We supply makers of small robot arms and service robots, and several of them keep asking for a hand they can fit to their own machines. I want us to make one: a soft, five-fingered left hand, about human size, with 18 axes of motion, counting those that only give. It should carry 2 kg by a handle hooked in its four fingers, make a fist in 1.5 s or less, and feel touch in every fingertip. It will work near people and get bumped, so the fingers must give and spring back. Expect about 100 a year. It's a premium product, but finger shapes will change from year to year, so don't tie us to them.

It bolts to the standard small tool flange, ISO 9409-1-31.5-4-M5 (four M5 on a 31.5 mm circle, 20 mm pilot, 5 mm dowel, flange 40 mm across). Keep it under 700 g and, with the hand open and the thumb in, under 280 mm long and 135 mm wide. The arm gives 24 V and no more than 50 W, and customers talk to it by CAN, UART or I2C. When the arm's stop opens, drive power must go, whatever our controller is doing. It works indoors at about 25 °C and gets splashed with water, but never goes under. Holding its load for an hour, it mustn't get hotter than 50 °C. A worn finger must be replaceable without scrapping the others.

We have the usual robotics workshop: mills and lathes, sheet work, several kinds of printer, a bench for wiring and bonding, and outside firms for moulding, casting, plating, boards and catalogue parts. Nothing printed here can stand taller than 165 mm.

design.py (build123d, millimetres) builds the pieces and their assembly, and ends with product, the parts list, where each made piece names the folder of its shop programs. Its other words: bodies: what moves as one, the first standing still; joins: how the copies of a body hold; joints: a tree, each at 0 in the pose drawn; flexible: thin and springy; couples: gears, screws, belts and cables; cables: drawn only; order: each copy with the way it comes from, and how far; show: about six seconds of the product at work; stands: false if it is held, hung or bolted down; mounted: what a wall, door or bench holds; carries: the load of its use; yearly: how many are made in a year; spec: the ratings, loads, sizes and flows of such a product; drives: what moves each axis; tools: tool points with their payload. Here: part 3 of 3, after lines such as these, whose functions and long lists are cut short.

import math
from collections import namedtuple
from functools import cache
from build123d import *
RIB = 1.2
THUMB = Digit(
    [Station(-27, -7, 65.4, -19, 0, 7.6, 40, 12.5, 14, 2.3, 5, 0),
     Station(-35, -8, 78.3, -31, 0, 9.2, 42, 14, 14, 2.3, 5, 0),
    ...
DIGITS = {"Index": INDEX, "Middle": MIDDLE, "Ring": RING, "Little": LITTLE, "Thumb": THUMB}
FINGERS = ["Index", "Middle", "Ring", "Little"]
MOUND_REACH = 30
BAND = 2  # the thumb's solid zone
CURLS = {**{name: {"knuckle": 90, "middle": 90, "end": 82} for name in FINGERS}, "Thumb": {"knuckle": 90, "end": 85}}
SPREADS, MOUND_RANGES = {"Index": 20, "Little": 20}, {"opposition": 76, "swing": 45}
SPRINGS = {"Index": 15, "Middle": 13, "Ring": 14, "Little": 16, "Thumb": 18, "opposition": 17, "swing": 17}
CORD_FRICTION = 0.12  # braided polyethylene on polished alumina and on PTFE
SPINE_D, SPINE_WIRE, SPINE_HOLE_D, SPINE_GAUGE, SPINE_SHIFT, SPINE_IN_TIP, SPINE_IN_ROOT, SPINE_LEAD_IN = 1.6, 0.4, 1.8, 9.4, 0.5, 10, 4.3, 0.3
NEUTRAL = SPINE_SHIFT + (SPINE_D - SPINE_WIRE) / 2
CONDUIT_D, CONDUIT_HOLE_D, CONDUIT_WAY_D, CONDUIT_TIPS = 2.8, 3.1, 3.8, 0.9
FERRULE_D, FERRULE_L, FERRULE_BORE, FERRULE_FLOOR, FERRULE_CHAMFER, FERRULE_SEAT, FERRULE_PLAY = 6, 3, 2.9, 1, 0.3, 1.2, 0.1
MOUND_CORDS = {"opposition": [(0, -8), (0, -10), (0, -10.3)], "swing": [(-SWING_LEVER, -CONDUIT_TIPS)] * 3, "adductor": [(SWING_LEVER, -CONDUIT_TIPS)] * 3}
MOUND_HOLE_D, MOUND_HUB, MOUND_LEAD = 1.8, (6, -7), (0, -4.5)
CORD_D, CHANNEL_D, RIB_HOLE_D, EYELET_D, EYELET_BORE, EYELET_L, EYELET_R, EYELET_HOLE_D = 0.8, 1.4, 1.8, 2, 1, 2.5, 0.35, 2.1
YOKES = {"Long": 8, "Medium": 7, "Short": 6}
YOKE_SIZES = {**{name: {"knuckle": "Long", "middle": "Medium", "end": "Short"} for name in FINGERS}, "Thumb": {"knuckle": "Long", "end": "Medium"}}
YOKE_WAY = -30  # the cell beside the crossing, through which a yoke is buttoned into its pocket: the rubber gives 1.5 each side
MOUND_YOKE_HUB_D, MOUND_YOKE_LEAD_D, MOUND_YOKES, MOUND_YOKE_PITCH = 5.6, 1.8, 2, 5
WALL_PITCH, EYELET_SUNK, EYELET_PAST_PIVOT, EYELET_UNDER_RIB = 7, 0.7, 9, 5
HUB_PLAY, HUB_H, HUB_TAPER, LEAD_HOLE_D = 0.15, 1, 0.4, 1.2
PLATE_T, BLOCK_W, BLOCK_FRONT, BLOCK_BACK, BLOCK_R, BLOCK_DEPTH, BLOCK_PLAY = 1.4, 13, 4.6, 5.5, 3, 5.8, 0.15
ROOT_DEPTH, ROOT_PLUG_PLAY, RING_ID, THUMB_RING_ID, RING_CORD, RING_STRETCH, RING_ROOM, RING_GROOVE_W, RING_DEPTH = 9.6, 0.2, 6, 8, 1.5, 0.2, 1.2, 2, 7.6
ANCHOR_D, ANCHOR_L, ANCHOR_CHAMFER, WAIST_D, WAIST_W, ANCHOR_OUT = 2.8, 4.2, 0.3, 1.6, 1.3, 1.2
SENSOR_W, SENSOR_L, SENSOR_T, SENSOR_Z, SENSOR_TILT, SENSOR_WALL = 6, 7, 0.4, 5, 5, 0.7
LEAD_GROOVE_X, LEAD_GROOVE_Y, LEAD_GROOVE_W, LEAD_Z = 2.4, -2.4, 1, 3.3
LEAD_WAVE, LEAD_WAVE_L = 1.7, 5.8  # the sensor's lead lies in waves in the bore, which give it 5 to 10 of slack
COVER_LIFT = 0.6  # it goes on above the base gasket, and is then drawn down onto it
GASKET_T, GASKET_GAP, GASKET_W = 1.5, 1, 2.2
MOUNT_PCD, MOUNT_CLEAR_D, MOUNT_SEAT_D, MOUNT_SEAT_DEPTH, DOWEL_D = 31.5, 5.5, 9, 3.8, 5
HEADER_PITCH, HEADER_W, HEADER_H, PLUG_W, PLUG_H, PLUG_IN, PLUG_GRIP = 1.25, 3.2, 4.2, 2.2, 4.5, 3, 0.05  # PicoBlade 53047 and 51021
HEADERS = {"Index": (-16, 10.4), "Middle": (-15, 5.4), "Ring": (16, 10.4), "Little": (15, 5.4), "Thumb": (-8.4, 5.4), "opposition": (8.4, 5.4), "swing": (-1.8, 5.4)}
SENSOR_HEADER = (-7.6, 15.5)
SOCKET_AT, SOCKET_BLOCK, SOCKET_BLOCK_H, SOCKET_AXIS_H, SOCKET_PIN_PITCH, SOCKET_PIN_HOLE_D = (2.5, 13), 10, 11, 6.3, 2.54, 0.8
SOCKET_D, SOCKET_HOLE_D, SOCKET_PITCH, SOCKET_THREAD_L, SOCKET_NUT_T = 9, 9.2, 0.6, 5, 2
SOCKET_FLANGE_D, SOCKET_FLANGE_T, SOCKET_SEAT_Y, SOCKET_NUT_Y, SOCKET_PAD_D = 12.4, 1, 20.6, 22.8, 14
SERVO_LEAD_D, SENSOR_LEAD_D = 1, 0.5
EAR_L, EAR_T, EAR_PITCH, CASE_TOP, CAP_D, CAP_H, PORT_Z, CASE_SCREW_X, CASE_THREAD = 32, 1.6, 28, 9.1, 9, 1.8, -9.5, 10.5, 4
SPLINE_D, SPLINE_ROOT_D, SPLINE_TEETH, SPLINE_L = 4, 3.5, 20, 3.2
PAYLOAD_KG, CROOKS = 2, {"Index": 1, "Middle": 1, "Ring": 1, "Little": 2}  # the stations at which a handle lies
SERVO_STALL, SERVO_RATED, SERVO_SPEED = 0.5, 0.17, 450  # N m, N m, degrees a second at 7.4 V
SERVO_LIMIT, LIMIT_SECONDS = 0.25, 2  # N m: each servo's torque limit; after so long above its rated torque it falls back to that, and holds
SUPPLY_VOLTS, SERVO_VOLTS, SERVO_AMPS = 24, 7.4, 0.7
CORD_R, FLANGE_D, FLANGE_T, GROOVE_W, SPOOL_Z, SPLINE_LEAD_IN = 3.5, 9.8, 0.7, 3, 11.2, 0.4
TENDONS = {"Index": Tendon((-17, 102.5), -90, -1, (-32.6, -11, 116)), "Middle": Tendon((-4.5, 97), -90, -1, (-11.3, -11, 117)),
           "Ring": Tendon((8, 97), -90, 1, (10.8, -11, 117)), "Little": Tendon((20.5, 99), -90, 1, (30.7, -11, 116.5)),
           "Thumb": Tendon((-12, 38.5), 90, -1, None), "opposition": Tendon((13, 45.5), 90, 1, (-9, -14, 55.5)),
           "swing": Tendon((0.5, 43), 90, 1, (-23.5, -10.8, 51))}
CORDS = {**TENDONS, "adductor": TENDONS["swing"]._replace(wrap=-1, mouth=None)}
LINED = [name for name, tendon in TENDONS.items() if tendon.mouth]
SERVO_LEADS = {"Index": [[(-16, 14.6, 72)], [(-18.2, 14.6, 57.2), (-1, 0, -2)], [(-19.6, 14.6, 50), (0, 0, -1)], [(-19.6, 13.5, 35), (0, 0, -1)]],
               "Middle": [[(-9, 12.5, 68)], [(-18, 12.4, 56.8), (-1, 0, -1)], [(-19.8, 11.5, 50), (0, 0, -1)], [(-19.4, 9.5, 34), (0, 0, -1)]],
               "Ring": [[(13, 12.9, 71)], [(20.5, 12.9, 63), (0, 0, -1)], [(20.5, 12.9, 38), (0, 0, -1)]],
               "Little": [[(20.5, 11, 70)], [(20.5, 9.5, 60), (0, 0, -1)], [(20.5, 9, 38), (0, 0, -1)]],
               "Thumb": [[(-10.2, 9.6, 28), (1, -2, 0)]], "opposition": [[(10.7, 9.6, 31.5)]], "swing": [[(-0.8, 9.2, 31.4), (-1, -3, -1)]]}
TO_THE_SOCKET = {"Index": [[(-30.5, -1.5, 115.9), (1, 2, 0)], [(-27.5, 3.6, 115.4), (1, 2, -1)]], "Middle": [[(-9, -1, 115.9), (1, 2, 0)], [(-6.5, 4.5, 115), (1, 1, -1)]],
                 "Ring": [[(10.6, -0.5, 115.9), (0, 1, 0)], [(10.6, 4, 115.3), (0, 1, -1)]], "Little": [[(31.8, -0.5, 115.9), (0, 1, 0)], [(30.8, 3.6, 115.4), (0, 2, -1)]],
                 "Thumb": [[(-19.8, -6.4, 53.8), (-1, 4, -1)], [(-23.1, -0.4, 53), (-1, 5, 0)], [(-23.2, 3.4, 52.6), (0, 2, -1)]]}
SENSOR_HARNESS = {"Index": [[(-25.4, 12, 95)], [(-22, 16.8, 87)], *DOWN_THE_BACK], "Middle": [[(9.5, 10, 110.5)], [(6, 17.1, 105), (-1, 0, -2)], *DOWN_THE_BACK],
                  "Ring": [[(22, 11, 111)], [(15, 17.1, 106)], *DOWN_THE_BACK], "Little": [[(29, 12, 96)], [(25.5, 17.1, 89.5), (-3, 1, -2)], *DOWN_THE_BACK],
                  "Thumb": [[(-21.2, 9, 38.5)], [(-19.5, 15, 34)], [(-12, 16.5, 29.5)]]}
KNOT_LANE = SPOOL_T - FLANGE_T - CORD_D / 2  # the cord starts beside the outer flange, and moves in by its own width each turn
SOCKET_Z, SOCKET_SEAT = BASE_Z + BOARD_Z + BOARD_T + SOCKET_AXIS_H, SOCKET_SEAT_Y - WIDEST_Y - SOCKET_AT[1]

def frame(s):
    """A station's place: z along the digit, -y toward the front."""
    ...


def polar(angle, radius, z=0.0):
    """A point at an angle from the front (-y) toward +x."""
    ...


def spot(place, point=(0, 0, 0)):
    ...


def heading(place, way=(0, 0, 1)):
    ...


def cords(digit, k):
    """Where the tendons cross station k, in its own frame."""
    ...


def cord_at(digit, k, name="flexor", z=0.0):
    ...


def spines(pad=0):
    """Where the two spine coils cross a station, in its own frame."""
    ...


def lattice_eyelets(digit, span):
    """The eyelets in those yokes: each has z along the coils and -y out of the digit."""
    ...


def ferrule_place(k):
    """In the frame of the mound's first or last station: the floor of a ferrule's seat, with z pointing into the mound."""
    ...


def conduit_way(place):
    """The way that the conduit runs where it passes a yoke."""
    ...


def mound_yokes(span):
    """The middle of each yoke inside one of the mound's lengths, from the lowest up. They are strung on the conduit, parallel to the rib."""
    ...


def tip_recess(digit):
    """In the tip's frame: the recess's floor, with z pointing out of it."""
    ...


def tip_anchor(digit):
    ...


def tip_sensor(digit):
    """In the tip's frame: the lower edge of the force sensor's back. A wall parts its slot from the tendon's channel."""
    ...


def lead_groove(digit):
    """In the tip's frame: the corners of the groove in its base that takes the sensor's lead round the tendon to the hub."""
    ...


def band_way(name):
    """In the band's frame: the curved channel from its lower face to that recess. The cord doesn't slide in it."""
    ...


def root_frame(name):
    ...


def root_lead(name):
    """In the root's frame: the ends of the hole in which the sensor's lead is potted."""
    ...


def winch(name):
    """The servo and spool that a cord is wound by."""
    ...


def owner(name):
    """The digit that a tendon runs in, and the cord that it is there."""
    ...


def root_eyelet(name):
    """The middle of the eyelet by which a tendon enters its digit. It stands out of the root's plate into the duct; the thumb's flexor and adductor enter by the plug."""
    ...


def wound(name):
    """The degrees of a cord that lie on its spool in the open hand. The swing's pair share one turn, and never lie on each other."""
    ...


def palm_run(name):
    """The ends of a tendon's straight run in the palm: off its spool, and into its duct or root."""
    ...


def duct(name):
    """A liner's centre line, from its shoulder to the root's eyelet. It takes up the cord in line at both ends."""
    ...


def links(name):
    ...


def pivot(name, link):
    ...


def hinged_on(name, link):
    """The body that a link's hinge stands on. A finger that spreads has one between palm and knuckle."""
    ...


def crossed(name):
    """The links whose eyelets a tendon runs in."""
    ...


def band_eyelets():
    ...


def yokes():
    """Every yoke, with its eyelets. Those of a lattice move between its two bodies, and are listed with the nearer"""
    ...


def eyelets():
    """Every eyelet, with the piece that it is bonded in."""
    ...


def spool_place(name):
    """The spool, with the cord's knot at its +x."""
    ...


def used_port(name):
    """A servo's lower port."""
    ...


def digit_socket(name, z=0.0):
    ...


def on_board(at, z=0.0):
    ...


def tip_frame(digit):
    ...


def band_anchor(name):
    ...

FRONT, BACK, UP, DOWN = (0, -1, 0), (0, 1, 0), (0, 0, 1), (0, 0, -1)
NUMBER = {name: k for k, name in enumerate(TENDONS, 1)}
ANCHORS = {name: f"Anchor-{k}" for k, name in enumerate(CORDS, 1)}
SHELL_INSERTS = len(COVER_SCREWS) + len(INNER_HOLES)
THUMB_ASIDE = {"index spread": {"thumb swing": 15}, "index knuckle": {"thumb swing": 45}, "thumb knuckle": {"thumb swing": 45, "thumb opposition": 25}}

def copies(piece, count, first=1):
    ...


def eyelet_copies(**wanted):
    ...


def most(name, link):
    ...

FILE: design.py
def bend(name, link):
    """The angle from the front to the side that a link bends to, and the place in its section that keeps its length."""
    if link.span in CURLS[name]:
        return DIGITS[name].pad, polar(DIGITS[name].pad, NEUTRAL)
    angle = -90 if link.span == "root" else 0
    return angle, cords(THUMB, link.first)["flexor"] + polar(angle, CONDUIT_TIPS)


def hinge(name, link):
    """A lattice bends along its whole length, and stops where its cells shut. The hinge is its equivalent pivot"""
    place, (angle, neutral) = pivot(name, link), bend(name, link)
    return {"name": link.joint, "type": "hinge", "on": hinged_on(name, link), "moves": link.body, "at": spot(place, neutral), "axis": heading(place, polar(angle + 90, 1)),
            "range": [0, most(name, link)], "flexes": link.lattice, **({"after": THUMB_ASIDE[link.joint]} if link.joint in THUMB_ASIDE else {})}


def spread(name):
    """A slack finger is pushed aside in its knuckle lattice: it tips over its outer coil, and the inner one opens as a tension spring, by 3.3 at 0.7 N a mm."""
    link, joint = links(name)[0], f"{name.lower()} spread"
    return {"name": joint, "type": "hinge", "on": "palm", "moves": hinged_on(name, link), "at": spot(pivot(name, link)), "axis": BACK if name == "Little" else FRONT,
            "range": [0, SPREADS[name]], "flexes": link.lattice, **({"after": THUMB_ASIDE[joint]} if joint in THUMB_ASIDE else {})}


def pulled(name):
    """The joints that a tendon bends, each with its range and the tendon's lever there; the first is the one that the controller sets."""
    if name in DIGITS:
        return [(link.joint, most(name, link), YOKES[YOKE_SIZES[name][link.span]] - NEUTRAL) for link in crossed(name)]
    link = next(link for link in crossed(name) if link.joint == f"thumb {name}")
    angle, neutral = bend("Thumb", link)
    foot, in_yoke, top = MOUND_CORDS[name]
    guides = [foot, *[in_yoke] * (2 * MOUND_YOKES + 1), top]
    return [(link.joint, most("Thumb", link), sum((Vector(at) - neutral).dot(polar(angle, 1)) for at in guides) / len(guides))]


def spool_turn(name):
    return sum(turn * lever for _, turn, lever in pulled(name)) / CORD_R


def tension(torque):
    return torque * 1000 / CORD_R

def net_torque(name, torque):
    """What a servo's torque leaves at the first joint with the digit shut: less the cord's friction up to the middle of the bend, and less the lattices' spring."""
    off, mouth = palm_run(name)
    wrap = (mouth - off).get_angle(heading(root_eyelet(name))) + sum(turn for _, turn, _ in pulled(name)) / 2
    if name == "Thumb":  # its flexor also bends with the mound, and twice in the band
        wrap += MOUND_RANGES["opposition"] + 2 * heading(band_eyelets()[0]).get_angle(heading(frame(THUMB.stations[BAND])))
    return (tension(torque) / math.exp(CORD_FRICTION * math.radians(wrap)) - SPRINGS[name]) * pulled(name)[0][2] / 1000


def spool_load(name):
    """What a tendon puts on its spool at the servo's torque limit."""
    off, mouth = palm_run(name)
    return {"on": f"Spool-{NUMBER[name]}", "newtons": round(tension(SERVO_LIMIT)), "way": (mouth - off).normalized(), "at": off}


def crook(name):
    """The rib in the crook of a finger, and the place on it where a handle lies."""
    k = CROOKS[name]
    station = DIGITS[name].stations[k]
    return {"on": next(link.lattice for link in links(name) if link.last >= k), "at": spot(frame(station), polar(0, station.front))}


def spool_body(name):
    return f"{winch(name).lower()} spool"


def route(d, finish, points):
    """A cable through points (body, place, way); without a way it runs smoothly from neighbour to neighbour."""
    through = []
    for k, (body, at, *way) in enumerate(points):
        near = [Vector(p[1]) for p in points[max(k - 1, 0):k + 2]]
        smooth = sum(((b - a).normalized() for a, b in zip(near, near[1:])), Vector())
        through.append([body, Vector(at), (Vector(way[0]) if way else smooth).normalized()])
    return {"d": d, "finish": finish, "through": through}


def threaded(chain, crossing):
    """The points of a cord or coil on its way through lattices; crossing gives its place at a station."""
    points = []
    for link in chain:
        start, end = crossing(link.first), crossing(link.last)
        way, middle = (end - start).normalized(), start + (end - start) * link.along
        lower = [(link.below, middle - way * WALL_PITCH, way)] if (middle - start).length > WALL_PITCH + 3 else []
        upper = [(link.body, middle + way * WALL_PITCH, way)] if (end - middle).length > WALL_PITCH + 3 else []
        points += [(link.below, start + way * RIB, way), *lower, *upper, (link.body, end - way * RIB, way)]
    return points


def guided(name, link):
    """The points of a flexor in one lattice: from its first eyelet to its last, and none near the pivot."""
    row = lattice_eyelets(DIGITS[name], link.span)
    start, end, way = spot(row[0], (0, 0, -EYELET_L / 2)), spot(row[-1], (0, 0, EYELET_L / 2)), heading(row[0])
    middle, length = (spot(pivot(name, link)) - start).dot(way), (end - start).length
    runs = [0, *(run for run in (middle - WALL_PITCH, middle + WALL_PITCH) if RIB < run < length - RIB), length]
    return [(link.below if run < middle else link.body, start + way * run, way) for run in runs]


def along(body, line, count, first=0):
    return [(body, line @ (k / count), line % (k / count)) for k in range(first, count + 1)]


def in_mound(at):
    """The points of a cord, lead or conduit on its way from the thumb's root through the mound's yokes to the band; at gives its place at a station, in that station's frame."""
    (foot, rib, top), lowest = (frame(THUMB.stations[k]) for k in range(BAND + 1)), mound_yokes("root")[0]
    entry = spot(lowest, at(1)) - conduit_way(lowest) * EYELET_L / 2
    return [("palm", spot(foot, at(0)), entry - spot(foot, at(0))), ("palm", entry, conduit_way(lowest)), ("thumb root", spot(rib, at(1)), conduit_way(rib)),
            ("thumb base", spot(top, at(BAND)), heading(top))]


def tendon(name):
    t, (off, mouth), band, rising = CORDS[name], palm_run(name), frame(THUMB.stations[BAND]), heading(root_eyelet(name))
    points = [(spool_body(name), spot(spool_place(name), polar(90 + t.wrap * a, CORD_R, KNOT_LANE - CORD_D * a / 360)),
               heading(spool_place(name), polar(90 + t.wrap * (a + 90), 1))) for a in range(0, round(wound(name)) - 15, 30)]
    points.append(("palm", off, mouth - off))
    if name in LINED:
        points += along("palm", duct(name), 4)
    else:
        points += [("palm", mouth - (mouth - off).normalized() * EYELET_L, mouth - off), *(("palm", at, rising) for at in (spot(root_eyelet(name)), cord_at(THUMB, 0, owner(name)[1], -EYELET_L / 2)))]
    if name in MOUND_CORDS:
        return route(CORD_D, "white braided cord", [*points, *in_mound(lambda k: cords(THUMB, k)[name]), *along("thumb base", band * band_way(name), 12, 1)])
    if name == "Thumb":
        points += [*conduit()["through"], *(("thumb base", spot(place), heading(place)) for place in band_eyelets())]
    else:
        points.append(("palm", cord_at(DIGITS[name], 0), rising))
    points += [point for link in crossed(name) for point in guided(name, link)]
    body, anchored, end = crossed(name)[-1].body, spot(tip_frame(DIGITS[name]) * tip_anchor(DIGITS[name])), cord_at(DIGITS[name], crossed(name)[-1].last)
    way = (anchored - end).normalized()
    return route(CORD_D, "white braided cord", [*points, (body, end, way), (body, anchored - way * WAIST_D / 2, way)])


def spine(name, at):
    """A spine coil, from the floor of its socket under the knuckle to that of its socket in the tip."""
    digit, chain = DIGITS[name], crossed(name)
    foot, top = frame(digit.stations[chain[0].first]) * Pos(at), tip_frame(digit) * Pos(at)
    return route(SPINE_D, "stainless steel", [(chain[0].below, spot(foot, (0, 0, -SPINE_IN_ROOT)), heading(foot)), (chain[0].below, spot(foot, (0, 0, -RIB)), heading(foot)),
                                             *threaded(chain, lambda k: spot(frame(digit.stations[k]), at)),
                                             *((chain[-1].body, spot(top, (0, 0, z)), heading(top)) for z in (RIB, SPINE_IN_TIP))])


def conduit():
    """From the floor of one ferrule to that of the other."""
    low, high = (frame(THUMB.stations[k]) * ferrule_place(k) for k in (0, BAND))
    return route(CONDUIT_D, "stainless steel", [*(("palm", spot(low, (0, 0, z)), heading(low)) for z in (FERRULE_FLOOR, FERRULE_L)), in_mound(lambda k: cords(THUMB, k)["flexor"])[2],
                                               *(("thumb base", spot(high, (0, 0, z)), heading(high, DOWN)) for z in (FERRULE_L, FERRULE_FLOOR))])


def lead_waves(name, link):
    """The crests of the sensor's lead in one lattice's bore, from the top down."""
    low, high = (frame(DIGITS[name].stations[k]) for k in (link.first, link.last))
    start, end = spot(high, (0, 0, -RIB)), spot(low, (0, 0, RIB / 2 + HUB_H))
    count = round((end - start).length / LEAD_WAVE_L) - 1
    crests = [start + (end - start) * ((k + 0.7) / (count + 0.4)) + heading(low, polar(DIGITS[name].pad, -LEAD_WAVE * (-1) ** k)) for k in range(count)]
    return [(link.body if (at - spot(pivot(name, link))).dot(start - end) > 0 else link.below, at, end - start) for at in crests]


def servo_lead(name):
    port, top = used_port(name) * Pos(0, 0, PLUG_H), spot(on_board(HEADERS[name], HEADER_H - PLUG_IN + PLUG_H))
    return route(SERVO_LEAD_D, "black 3-core ribbon", [("palm", spot(port), heading(port)), *(("palm", *p) for p in SERVO_LEADS[name]), ("palm", top, DOWN)])


def sensor_lead(name):
    """From a tip's sensor round the tendon, in waves down the digit's bore and through its root to its own plug."""
    digit, chain, home = DIGITS[name], links(name), tip_frame(DIGITS[name])
    edge, (mouth, corner, hub_top) = tip_sensor(digit) * Pos(LEAD_GROOVE_X, -SENSOR_T / 2, 0), lead_groove(digit)
    level, bent = Vector(0, 0, LEAD_Z), LEAD_Z - RIB / 2 - HUB_H
    back, inward = (corner - mouth).normalized(), (hub_top - corner).normalized()
    in_tip = [(mouth + back * 1.2 * bent + level, back), (corner - back * bent / 2 + level, back), (level - inward * bent, inward), (level - Vector(0, 0, bent), DOWN), ((0, 0, 0), DOWN)]
    points = [(chain[-1].body, spot(home * edge), heading(home * edge, DOWN)), *((chain[-1].body, spot(home, at), heading(home, way)) for at, way in in_tip)]
    for link in crossed(name)[-2::-1]:
        place = frame(digit.stations[link.last])
        points += [*((link.body, spot(place, (0, 0, z)), heading(place, DOWN)) for z in (RIB / 2 + HUB_H, -RIB)), *lead_waves(name, link)]
    if digit is THUMB:
        mound, hub_top = in_mound(lambda k: MOUND_LEAD), spot(frame(digit.stations[BAND + 1]), (0, 0, RIB))
        down = mound[-1][1] - hub_top
        points += [*(("thumb base", hub_top + down * part, down) for part in (0, 0.85)), *((body, at, -way) for body, at, way in mound[::-1])]
    top, bottom = (spot(root_frame(name), at) for at in root_lead(name))
    plug = digit_socket(name, HEADER_H - PLUG_IN + PLUG_H)
    points += [("palm", top + (bottom - top) * part, bottom - top) for part in (0.1, 1)]
    points += [*(("palm", *p) for p in TO_THE_SOCKET[name]), ("palm", spot(plug), heading(plug, DOWN))]
    return route(SENSOR_LEAD_D, "white micro-coax", points)


def sensor_harness(name):
    top = spot(on_board(SENSOR_HEADER, HEADER_H - PLUG_IN + PLUG_H), ((NUMBER[name] - 3) * HEADER_PITCH, 0, 0))
    return route(SENSOR_LEAD_D, "white micro-coax", [("palm", spot(digit_socket(name)), heading(digit_socket(name), DOWN)), *(("palm", *p) for p in SENSOR_HARNESS[name]), ("palm", top, DOWN)])


def put(copy, way, travel):
    return {"put": [copy] if isinstance(copy, str) else copy, "from": way, "travel": travel}


def lattice_group(link):
    """Each yoke is buttoned into its pocket. Its eyelets are brought into the cells above, and pushed down into it.
    The yoke of the mound's rib and its eyelets are laid in from below."""
    row = [y for y in yokes() if y.lattice == link.lattice]
    rib = [row.pop(0)] if link.span == "mound" else []
    steps = [{"put": [link.lattice]}, *(put(y.copy, heading(y.place, polar(YOKE_WAY, 1)), MOUND_REACH) for y in row),
             {"put": [copy for y in row for copy in eyelet_copies(yoke=y.copy)],
              "path": [heading(row[0].eyelets[0]) * (EYELET_L + 0.5), heading(row[0].eyelets[0], FRONT) * MOUND_REACH]},
             *(put(pieces, heading(y.place, DOWN), 6) for y in rib for pieces in (y.copy, eyelet_copies(yoke=y.copy)))]
    return {"group": link.lattice[:-2].lower(), "steps": steps}


def stack(name, chain):
    """Steps that bond the lengths of a digit under its tip or its band, one after the other."""
    return [put(f"@{link.lattice[:-2].lower()}", heading(frame(DIGITS[name].stations[link.last]), DOWN), 10) for link in chain[::-1]]


def digit_groups(name):
    digit, k, home, chain = DIGITS[name], NUMBER[name], root_frame(name), links(name)
    below = eyelet_copies(piece=f"{name} root-1")
    above = [below.pop(), "Ferrule-1"] if digit is THUMB else []
    root_steps = [{"put": [f"{name} root-1"]}, put(f"Insert M2-{SHELL_INSERTS + k}", BACK, 10), put(below, heading(home, DOWN), 12), *([put(above, heading(home), 6)] if above else []),
                  put("Thumb seal-1" if digit is THUMB else f"Root seal-{k}", heading(home, DOWN), 6)]
    steps = [{"put": [f"{name} tip-1"]}, put(f"Tip sensor-{k}", heading(tip_frame(digit) * tip_sensor(digit), DOWN), 20), *stack(name, crossed(name))]
    if digit is THUMB:
        steps += [put("@band", heading(frame(digit.stations[BAND + 1]), DOWN), 10), *stack(name, chain[:BAND])]
    return [*(lattice_group(link) for link in chain), {"group": f"{name.lower()} root", "steps": root_steps},
            {"group": name.lower(), "steps": [*steps, put(f"@{name.lower()} root", heading(home, DOWN), 10)]}]


def winch_group(name):
    k = NUMBER[name]
    pieces = [f"Spool guard-{k}" if name in FINGERS else f"Thumb guard-{k - len(FINGERS)}", *(f"{piece}-{k}" for piece in ("Guard screw", "Spool", "Spool washer", "Spool screw"))]
    return {"group": f"{name.lower()} winch", "steps": [{"put": [f"Servo-{k}", f"Servo output-{k}"]}, *(put(piece, FRONT, 12) for piece in pieces)]}


def liner_step(name):
    """A liner is pushed down its duct from the root's side, and bends to it."""
    line = duct(name)
    return put(f"{name.capitalize()} liner-1", line % 1, round(line.length) + 2)


def board_plug_step(name):
    """The two plugs in front of the host socket go round it."""
    aside = HEADERS[name][0] - SOCKET_AT[0]
    clear = max(SOCKET_FLANGE_D / 2 + 2 * HEADER_PITCH - abs(aside), 0)
    return {"put": [f"Servo plug-{NUMBER[name]}"], "path": [(0, 0, PLUG_IN + 0.3), *([(math.copysign(clear, aside), 0, 0)] if clear else []), (0, 30, 0)]}


def printed(name, **more):
    return {"folder": name.lower().replace(" ", "_"), "material": "resin", "finish": "#d2d2d0 plastic", **more}


SERVO = (f"bus servo {SERVO_VOLTS} V {SERVO_AMPS} A, {SERVO_STALL} N m, 23 x 12 x 27, aluminium case, metal gears 250:1, 12-bit magnetic encoder, multi-turn, "
         f"with torque limit {SERVO_LIMIT} N m that falls back to {SERVO_RATED} after {LIMIT_SECONDS} s, temperature read-out and thermal cut-out")
CURL = [f"{name.lower()} knuckle" for name in FINGERS]
BODIES = {
    **{hinged_on(name, links(name)[0]): [] for name in SPREADS},
    **{link.body: [link.lattice] for name in DIGITS for link in crossed(name)},
    **{links(name)[-1].body: [links(name)[-1].lattice, f"{name} tip-1", ANCHORS[name], f"Tip sensor-{NUMBER[name]}"] for name in DIGITS},
    # Both lattices of the mound bend both ways. Each is listed with its lower end, the first for the swing and the second for opposition
    "thumb root": ["Thumb mound lattice-1"],
    "thumb base": ["Thumb band-1", "Ferrule-2", *(ANCHORS[name] for name in MOUND_CORDS)],
    **{spool_body(name): [f"{piece}-{k}" for piece in ("Servo output", "Spool", "Spool washer", "Spool screw")] for name, k in NUMBER.items()},
}
STACKS = {name: [f"{name} root-1", *(link.lattice for link in links(name)), f"{name} tip-1"] for name in DIGITS}
STACKS["Thumb"].insert(BAND + 1, "Thumb band-1")

product = {
    "name": "FlexHand soft lattice robotic hand",
    "yearly": 100,
    "pieces": {
        "Palm shell": printed("Palm shell"),
        "Back cover": printed("Back cover"),
        **{link.lattice[:-2]: printed(link.lattice[:-2], flexible=True) for name in DIGITS for link in links(name)},
        **{f"{name} {piece}": printed(f"{name} {piece}") for name in DIGITS for piece in ("root", "tip")},
        "Thumb band": printed("Thumb band"),
        "Spool guard": printed("Spool guard", finish="dark grey plastic"),
        "Thumb guard": printed("Thumb guard", finish="dark grey plastic"),
        **{f"{size} yoke": {"folder": f"{size.lower()}_yoke", "material": "stainless spring steel 301", "finish": "#d2d2d0 paint"} for size in (*YOKES, "Mound")},
        "Ferrule": {"folder": "ferrule", "material": "stainless steel 303", "finish": "stainless steel"},
        "Frame": {"folder": "frame", "material": "copper", "finish": "nickel"},
        "Base plate": {"folder": "base_plate", "material": "aluminium 6061-T6", "finish": "anodised aluminium"},
        "Flange adapter": {"folder": "flange_adapter", "material": "aluminium 6061-T6", "finish": "anodised aluminium"},
        "Spool": {"folder": "spool", "material": "aluminium 6061-T6", "finish": "aluminium"},
        "Anchor": {"folder": "anchor", "material": "aluminium 7075-T6", "finish": "aluminium"},
        "Cover gasket": {"folder": "cover_gasket", "material": "foam", "finish": "grey rubber"},
        "Base gasket": {"folder": "base_gasket", "material": "foam", "finish": "grey rubber"},
        "Control board": {"folder": "control_board", "material": "FR4", "finish": "green plastic"},
        "Servo": {"bought": SERVO, "finish": "black anodised aluminium", "grams": 20,
                  "threads": [{"male": False, "d": 2, "pitch": 0.4, "from": [CASE_SCREW_X, 0, CASE_TOP], "to": [CASE_SCREW_X, 0, CASE_TOP - CASE_THREAD]}]},
        "Servo output": {"bought": SERVO, "finish": "brass", "material": "brass", "grams": 1,
                         "threads": [{"male": False, "d": 2, "pitch": 0.4, "from": [0, 0, SPLINE_L - 0.2], "to": [0, 0, SPLINE_L - 6.2]}]},
        "Tip sensor": {"bought": "film force sensor 6 x 7, 20 N", "finish": "amber plastic", "grams": 0.1},
        "Eyelet": {"bought": "polished alumina thread-guide eyelet 2 x 1 x 2.5", "finish": "white ceramic", "material": "ceramic", "grams": 0.02},
        # The liners and their ducts are packed with grease, which keeps splashes out but is no seal under water
        **{f"{name.capitalize()} liner": {"bought": f"PTFE tube 2 x 1, {duct(name).length:.1f} long", "finish": "white plastic", "material": "PTFE", "flexible": True,
                                          "grams": round(duct(name).length / 200, 2)} for name in LINED},
        "Root seal": {"bought": f"ORING {RING_ID}x{RING_CORD}"},
        "Thumb seal": {"bought": f"ORING {THUMB_RING_ID}x{RING_CORD}"},
        "Host socket": {"bought": "sealed push-pull elbow socket size 0 for boards, 9 pins 2 A, M9 x 0.6, with its flange seal", "finish": "chrome", "material": "brass", "grams": 7,
                        "threads": [{"male": True, "d": SOCKET_D, "pitch": SOCKET_PITCH, "from": [0, SOCKET_SEAT, SOCKET_AXIS_H], "to": [0, SOCKET_SEAT + SOCKET_THREAD_L, SOCKET_AXIS_H]}]},
        "Socket nut": {"bought": "panel nut M9 x 0.6", "finish": "chrome", "material": "brass", "grams": 0.7,
                       "threads": [{"male": False, "d": SOCKET_D, "pitch": SOCKET_PITCH, "from": [0, 0, 0], "to": [0, 0, SOCKET_NUT_T]}]},
        "Servo header": {"bought": "PicoBlade header 53047-0310, 3 pins 1 A", "finish": "ivory plastic", "grams": 0.1},
        "Sensor header": {"bought": "PicoBlade header 53047-0610, 6 pins", "finish": "ivory plastic", "grams": 0.2},
        "Servo plug": {"bought": "PicoBlade plug 51021-0300, 3 pins 1 A", "finish": "white plastic", "grams": 0.1},
        "Sensor plug": {"bought": "PicoBlade plug 51021-0600, 6 pins", "finish": "white plastic", "grams": 0.2},
        "Digit socket": {"bought": "PicoBlade wire socket 51047-0200, 2 pins", "finish": "ivory plastic", "grams": 0.07},
        "Digit plug": {"bought": "PicoBlade plug 51021-0200, 2 pins", "finish": "white plastic", "grams": 0.06},
        "Spool washer": {"bought": "ISO7089 M2", "finish": "stainless steel"},
        # Screws that go into the servos, the frame and the base plate are set with low-strength threadlocker, which is no piece here
        **{name: {"bought": size, "finish": "stainless steel"} for name, size in {
            "Spool screw": "ISO7045 M2x5", "Ear screw": "ISO7045 M2x5", "Board screw": "ISO7045 M2x5", "Guard screw": "ISO10642 M2x5", "Digit screw": "ISO4762 M2x5",
            "Frame screw": "ISO4762 M2x6", "Cover screw": "ISO4762 M2x8", "Lug screw": "ISO4762 M2.5x6", "Base screw": "ISO4762 M3x10", "Adapter screw": "ISO4762 M4x12"}.items()},
        # Cured resin doesn't melt: the knurled inserts are bonded with epoxy
        "Insert M2": {"bought": "INSERT M2x4"},
        "Insert M3": {"bought": "INSERT M3x4"},
    },
    "bodies": {"palm": ["Palm shell-1"], **{body: [*pieces, *(y.copy for y in yokes() if y.body == body), *eyelet_copies(body=body)] for body, pieces in BODIES.items()}},
    "joins": [
        *([low, high, "glue"] for pieces in STACKS.values() for low, high in zip(pieces, pieces[1:])),
        *([f"Eyelet-{k}", piece, "glue"] for k, e in enumerate(eyelets(), 1) for piece in (e.piece, e.yoke) if piece),
        *([y.copy, y.lattice, "glue"] for y in yokes()),
        ["Ferrule-1", "Thumb root-1", "glue"],
        ["Ferrule-2", "Thumb band-1", "glue"],
        # Each sensor's slot is potted full with soft polyurethane, which passes the pad's pressure on and keeps water off
        *([f"Tip sensor-{NUMBER[name]}", f"{name} tip-1", "glue"] for name in DIGITS),
        *([insert, "Palm shell-1", "glue"] for insert in copies("Insert M2", SHELL_INSERTS) + copies("Insert M3", 2)),
        *([f"Insert M2-{SHELL_INSERTS + NUMBER[name]}", f"{name} root-1", "glue"] for name in DIGITS),
        *([insert, "Back cover-1", "glue"] for insert in copies("Insert M3", 2, 3)),
        *([socket_, "Frame-1", "glue"] for socket_ in copies("Digit socket", len(DIGITS))),
        *([part, "Control board-1", "solder"] for part in [*copies("Servo header", 7), "Sensor header-1", "Host socket-1"]),
        # The plugs are held by their friction locks, and come out by hand
        *([f"Servo plug-{k}", f"Servo header-{k}", "press"] for k in NUMBER.values()),
        *([f"Servo plug-{k + 7}", f"Servo-{k}", "press"] for k in NUMBER.values()),
        *([f"Digit plug-{NUMBER[name]}", f"Digit socket-{NUMBER[name]}", "press"] for name in DIGITS),
        ["Sensor plug-1", "Sensor header-1", "press"],
    ],
    # In an empty fist the fingertips lie on the palm. An empty thumb's tip comes to lie on its band at about 76 degrees, and the servo's torque limit holds it there.
    "joints": [
        *(hinge(name, link) for name in DIGITS for link in links(name)),
        *(spread(name) for name in SPREADS),
        *({"name": spool_body(name), "type": "hinge", "on": "palm", "moves": spool_body(name), "at": spot(spool_place(name)), "axis": [0, t.wrap, 0],
           "range": [0, spool_turn(name)]} for name, t in TENDONS.items()),
    ],
    # One cord bends all zones of a digit. They go on together while it is free, and one by one as they meet the work; the fixed ratios are the free case.
    # The swing's pair and the opposition's cord lie square to each other as seen from the conduit, so that the thumb's three drives don't act on each other.
    "couples": [
        *({"follows": spool_body(name), "drive": pulled(name)[0][0], "ratio": spool_turn(name) / pulled(name)[0][1], "cable": True} for name in TENDONS),
        *({"follows": joint, "drive": pulled(name)[0][0], "ratio": turn / pulled(name)[0][1], "cable": True} for name in DIGITS for joint, turn, _ in pulled(name)[1:]),
    ],
    # The two spreads have no drive, and are pushed aside by what the hand holds. A spool pulls 49 N for good and 71 N at its servo's limit.
    # The ratings are what friction and the lattices' spring leave of that for the work. The swing's is outward, against that spring;
    # inward the adductor gives 0.24 and 0.36 N m, which hold 3.2 and 4.7 N on the straight thumb's pad, more than its flexor gives.
    "drives": [{"joint": pulled(name)[0][0], "by": [f"Servo-{k}", f"Servo output-{k}"], "rated": round(net_torque(name, SERVO_RATED), 3),
                "peak": round(net_torque(name, SERVO_LIMIT), 3), "speed": round(SERVO_SPEED * pulled(name)[0][1] / spool_turn(name))} for name, k in NUMBER.items()],
    # The rated 2 kg hang by a handle in the crooks of the four fingers.
    "tools": [{**crook(name), "payload_kg": PAYLOAD_KG / len(FINGERS)} for name in FINGERS],
    # Rails: the host gives 24 V on two pins of the socket in the back cover, each with a fuse and a diode against reversed leads.
    #   The drive pin, 1.8 A at most, comes through the host's stop contact and is the only feed of the TPS54560, which makes 7.4 V, 5 A for the servos.
    #   The controller can hold that rail off, but nothing on the board can feed it in a stop.
    #   The logic pin feeds the AP63203, which makes 3.3 V, 0.1 A for the STM32G431, the CAN transceiver and the sensors, and stays on in a stop.
    # Each servo has its own driver and encoder, takes 0.7 A at most, and hangs on a 3-core lead (ground, 7.4 V, bus) from its header, J2 to J8.
    # Each tip sensor's coaxial lead runs down its digit's bore to a plug of its own on the frame; from there a harness goes to header J9 and the analogue inputs.
    # There are no brakes and no fans. In a stop the servos go limp, and a held load may be let go: the host that must keep it stops the arm and leaves the drive pin live.
    # UART, I2C and CAN leave through J1.
    # Heat: a servo makes 1.3 W at its limit, which it keeps for 2 s only, and 0.6 W as it then holds at its rating. Seven that hold and the board make 4.8 W.
    #   The shell sheds 0.135 W/K, and the copper frame leads 0.1 W/K into base plate, adapter and arm, with thermal paste under the servos' ears and at the lugs:
    #   20 K, or 45 C in a room at 25. If a servo reports 55 C, the controller limits all to 0.12 N m, 2.7 W in all, which still carries the 2 kg.
    "cables": [*(tendon(name) for name in CORDS), *(servo_lead(name) for name in TENDONS), *(lead(name) for lead in (sensor_lead, sensor_harness) for name in DIGITS),
               *(spine(name, at) for name, digit in DIGITS.items() for at in spines(digit.pad)), conduit()],
    # Coils, conduit and sensor lead are threaded as each digit is stacked; coils and conduit are bonded at both ends. The lead, set in its waves beforehand,
    # is potted in the root and crimped into its plug.
    # Each tendon is pushed in from its anchor's recess with a threading wire, drawn out through its servo's empty window and knotted into its spool.
    # It is drawn back as that servo goes in, and tied to its anchor. The swing's pair is drawn taut with tweezers, by half turns of the swing's anchor in its well,
    # which twist its cord and which its seat keeps. The steps can't name cords and wires
    "order": [
        {"group": "board", "steps": [{"put": ["Control board-1"]}, put([*copies("Servo header", 7), "Sensor header-1", "Host socket-1"], UP, 10)]},
        {"group": "base", "steps": [{"put": ["Base plate-1"]}, put("Base gasket-1", UP, 20), put("@board", UP, 15), put(copies("Board screw", 4), UP, 12)]},
        {"group": "frame", "steps": [{"put": ["Frame-1"]}, put(copies("Digit socket", len(DIGITS)), BACK, 10)]},
        *(winch_group(name) for name in TENDONS),
        {"group": "band", "steps": [{"put": ["Thumb band-1"]}, *(put(copy, heading(place), 10) for copy, place in zip(eyelet_copies(piece="Thumb band-1"), band_eyelets())),
                                    put("Ferrule-2", heading(frame(THUMB.stations[BAND]), DOWN), 6)]},
        *(group for name in DIGITS for group in digit_groups(name)),
        {"group": "cover", "steps": [{"put": ["Back cover-1"]}, put(copies("Insert M3", 2, 3), DOWN, 18)]},
        {"put": ["Palm shell-1"]},
        put(copies("Insert M2", SHELL_INSERTS), BACK, 30),
        put(copies("Insert M3", 2), DOWN, 18),
        *(liner_step(name) for name in LINED),
        {"put": ["@thumb"], "path": [heading(root_frame("Thumb")) * (ROOT_DEPTH - PLATE_T + 0.2), heading(root_frame("Thumb"), (-40, -25, 0))]},
        *(put(f"@{name.lower()}", UP, 130) for name in FINGERS),
        put(copies("Digit screw", len(DIGITS)), BACK, 20),
        put("@frame", BACK, 40),
        put(copies("Frame screw", 2), BACK, 30),
        *(step for name, k in NUMBER.items() for step in (put(f"@{name.lower()} winch", BACK, 45), put(copies("Ear screw", 2, 2 * k - 1), BACK, 20))),
        *(put(ANCHORS[name], heading(tip_frame(digit) * tip_recess(digit)), 15) for name, digit in DIGITS.items()),
        *(put(ANCHORS[name], heading(band_anchor(name)), 10) for name in MOUND_CORDS),
        {"put": ["@base"], "path": [(0, 0, GASKET_GAP - GASKET_T), (0, 50, 0)]},
        put(copies("Base screw", 2), DOWN, 15),
        put(copies("Lug screw", 2), BACK, 30),
        *(board_plug_step(name) for name in sorted(HEADERS, key=lambda n: (HEADERS[n][1], abs(HEADERS[n][0] - SOCKET_AT[0])))),
        {"put": ["Sensor plug-1"], "path": [(0, 0, PLUG_IN + 0.3), (-2, 0, 0), (0, 30, 0)]},
        *({"put": [f"Servo plug-{k + 7}"], "path": [heading(used_port(name)) * (PLUG_IN + 0.3), (0, 30, 0)]} for name, k in NUMBER.items()),
        *({"put": [f"Digit plug-{NUMBER[name]}"], "path": [heading(digit_socket(name)) * (PLUG_IN + 0.3), (0, 30, 0)]} for name in DIGITS),
        put("Cover gasket-1", BACK, 30),
        {"put": ["@cover"], "path": [(0, 0, COVER_LIFT), (0, 30, 0)]},
        put(copies("Base screw", 2, 3), DOWN, 15),
        put(copies("Cover screw", 6), BACK, 25),
        put("Socket nut-1", BACK, 10),
        put("Flange adapter-1", DOWN, 15),
        put(copies("Adapter screw", 2), BACK, 20),
    ],
    "show": [
        {"move": {"thumb swing": 30}, "seconds": 0.6},
        {"move": {"index spread": 14, "little spread": 14}, "seconds": 0.6},
        {"move": {"index spread": 0, "little spread": 0}, "seconds": 0.5},
        {"move": {"little knuckle": 60, "ring knuckle": 30}, "seconds": 0.6},
        {"move": {"ring knuckle": 60, "middle knuckle": 30}, "seconds": 0.4},
        {"move": {"middle knuckle": 60, "index knuckle": 55}, "seconds": 0.6},
        {"move": {joint: 0 for joint in CURL}, "seconds": 0.7},
        {"move": {"thumb swing": 0, "thumb opposition": 36}, "seconds": 0.6},
        {"move": {"thumb knuckle": 8, "index knuckle": 35}, "seconds": 0.7},
        {"move": {"thumb knuckle": 0, "index knuckle": 15, "thumb opposition": 65}, "seconds": 0.5},
        {"move": {"thumb knuckle": 35, **{joint: 38 for joint in CURL}}, "seconds": 0.8},
        {"move": {"thumb knuckle": 0, "thumb opposition": 40, **{joint: 0 for joint in CURL}}, "seconds": 0.6},
        {"move": {"thumb opposition": 0}, "seconds": 0.4},
    ],
    "carries": [{"on": [crook(name)["on"] for name in FINGERS], "newtons": round(PAYLOAD_KG * 9.81)}],
    "stands": False,
    "mounted": ["Flange adapter-1"],
    "spec": {"grams": 580, "size": [120, None, 252], "volts": SUPPLY_VOLTS, "watts": 42, "mates": [["Flange adapter-1", f"PCD {MOUNT_PCD}"]],
             "loads": [spool_load(name) for name in TENDONS]},
}
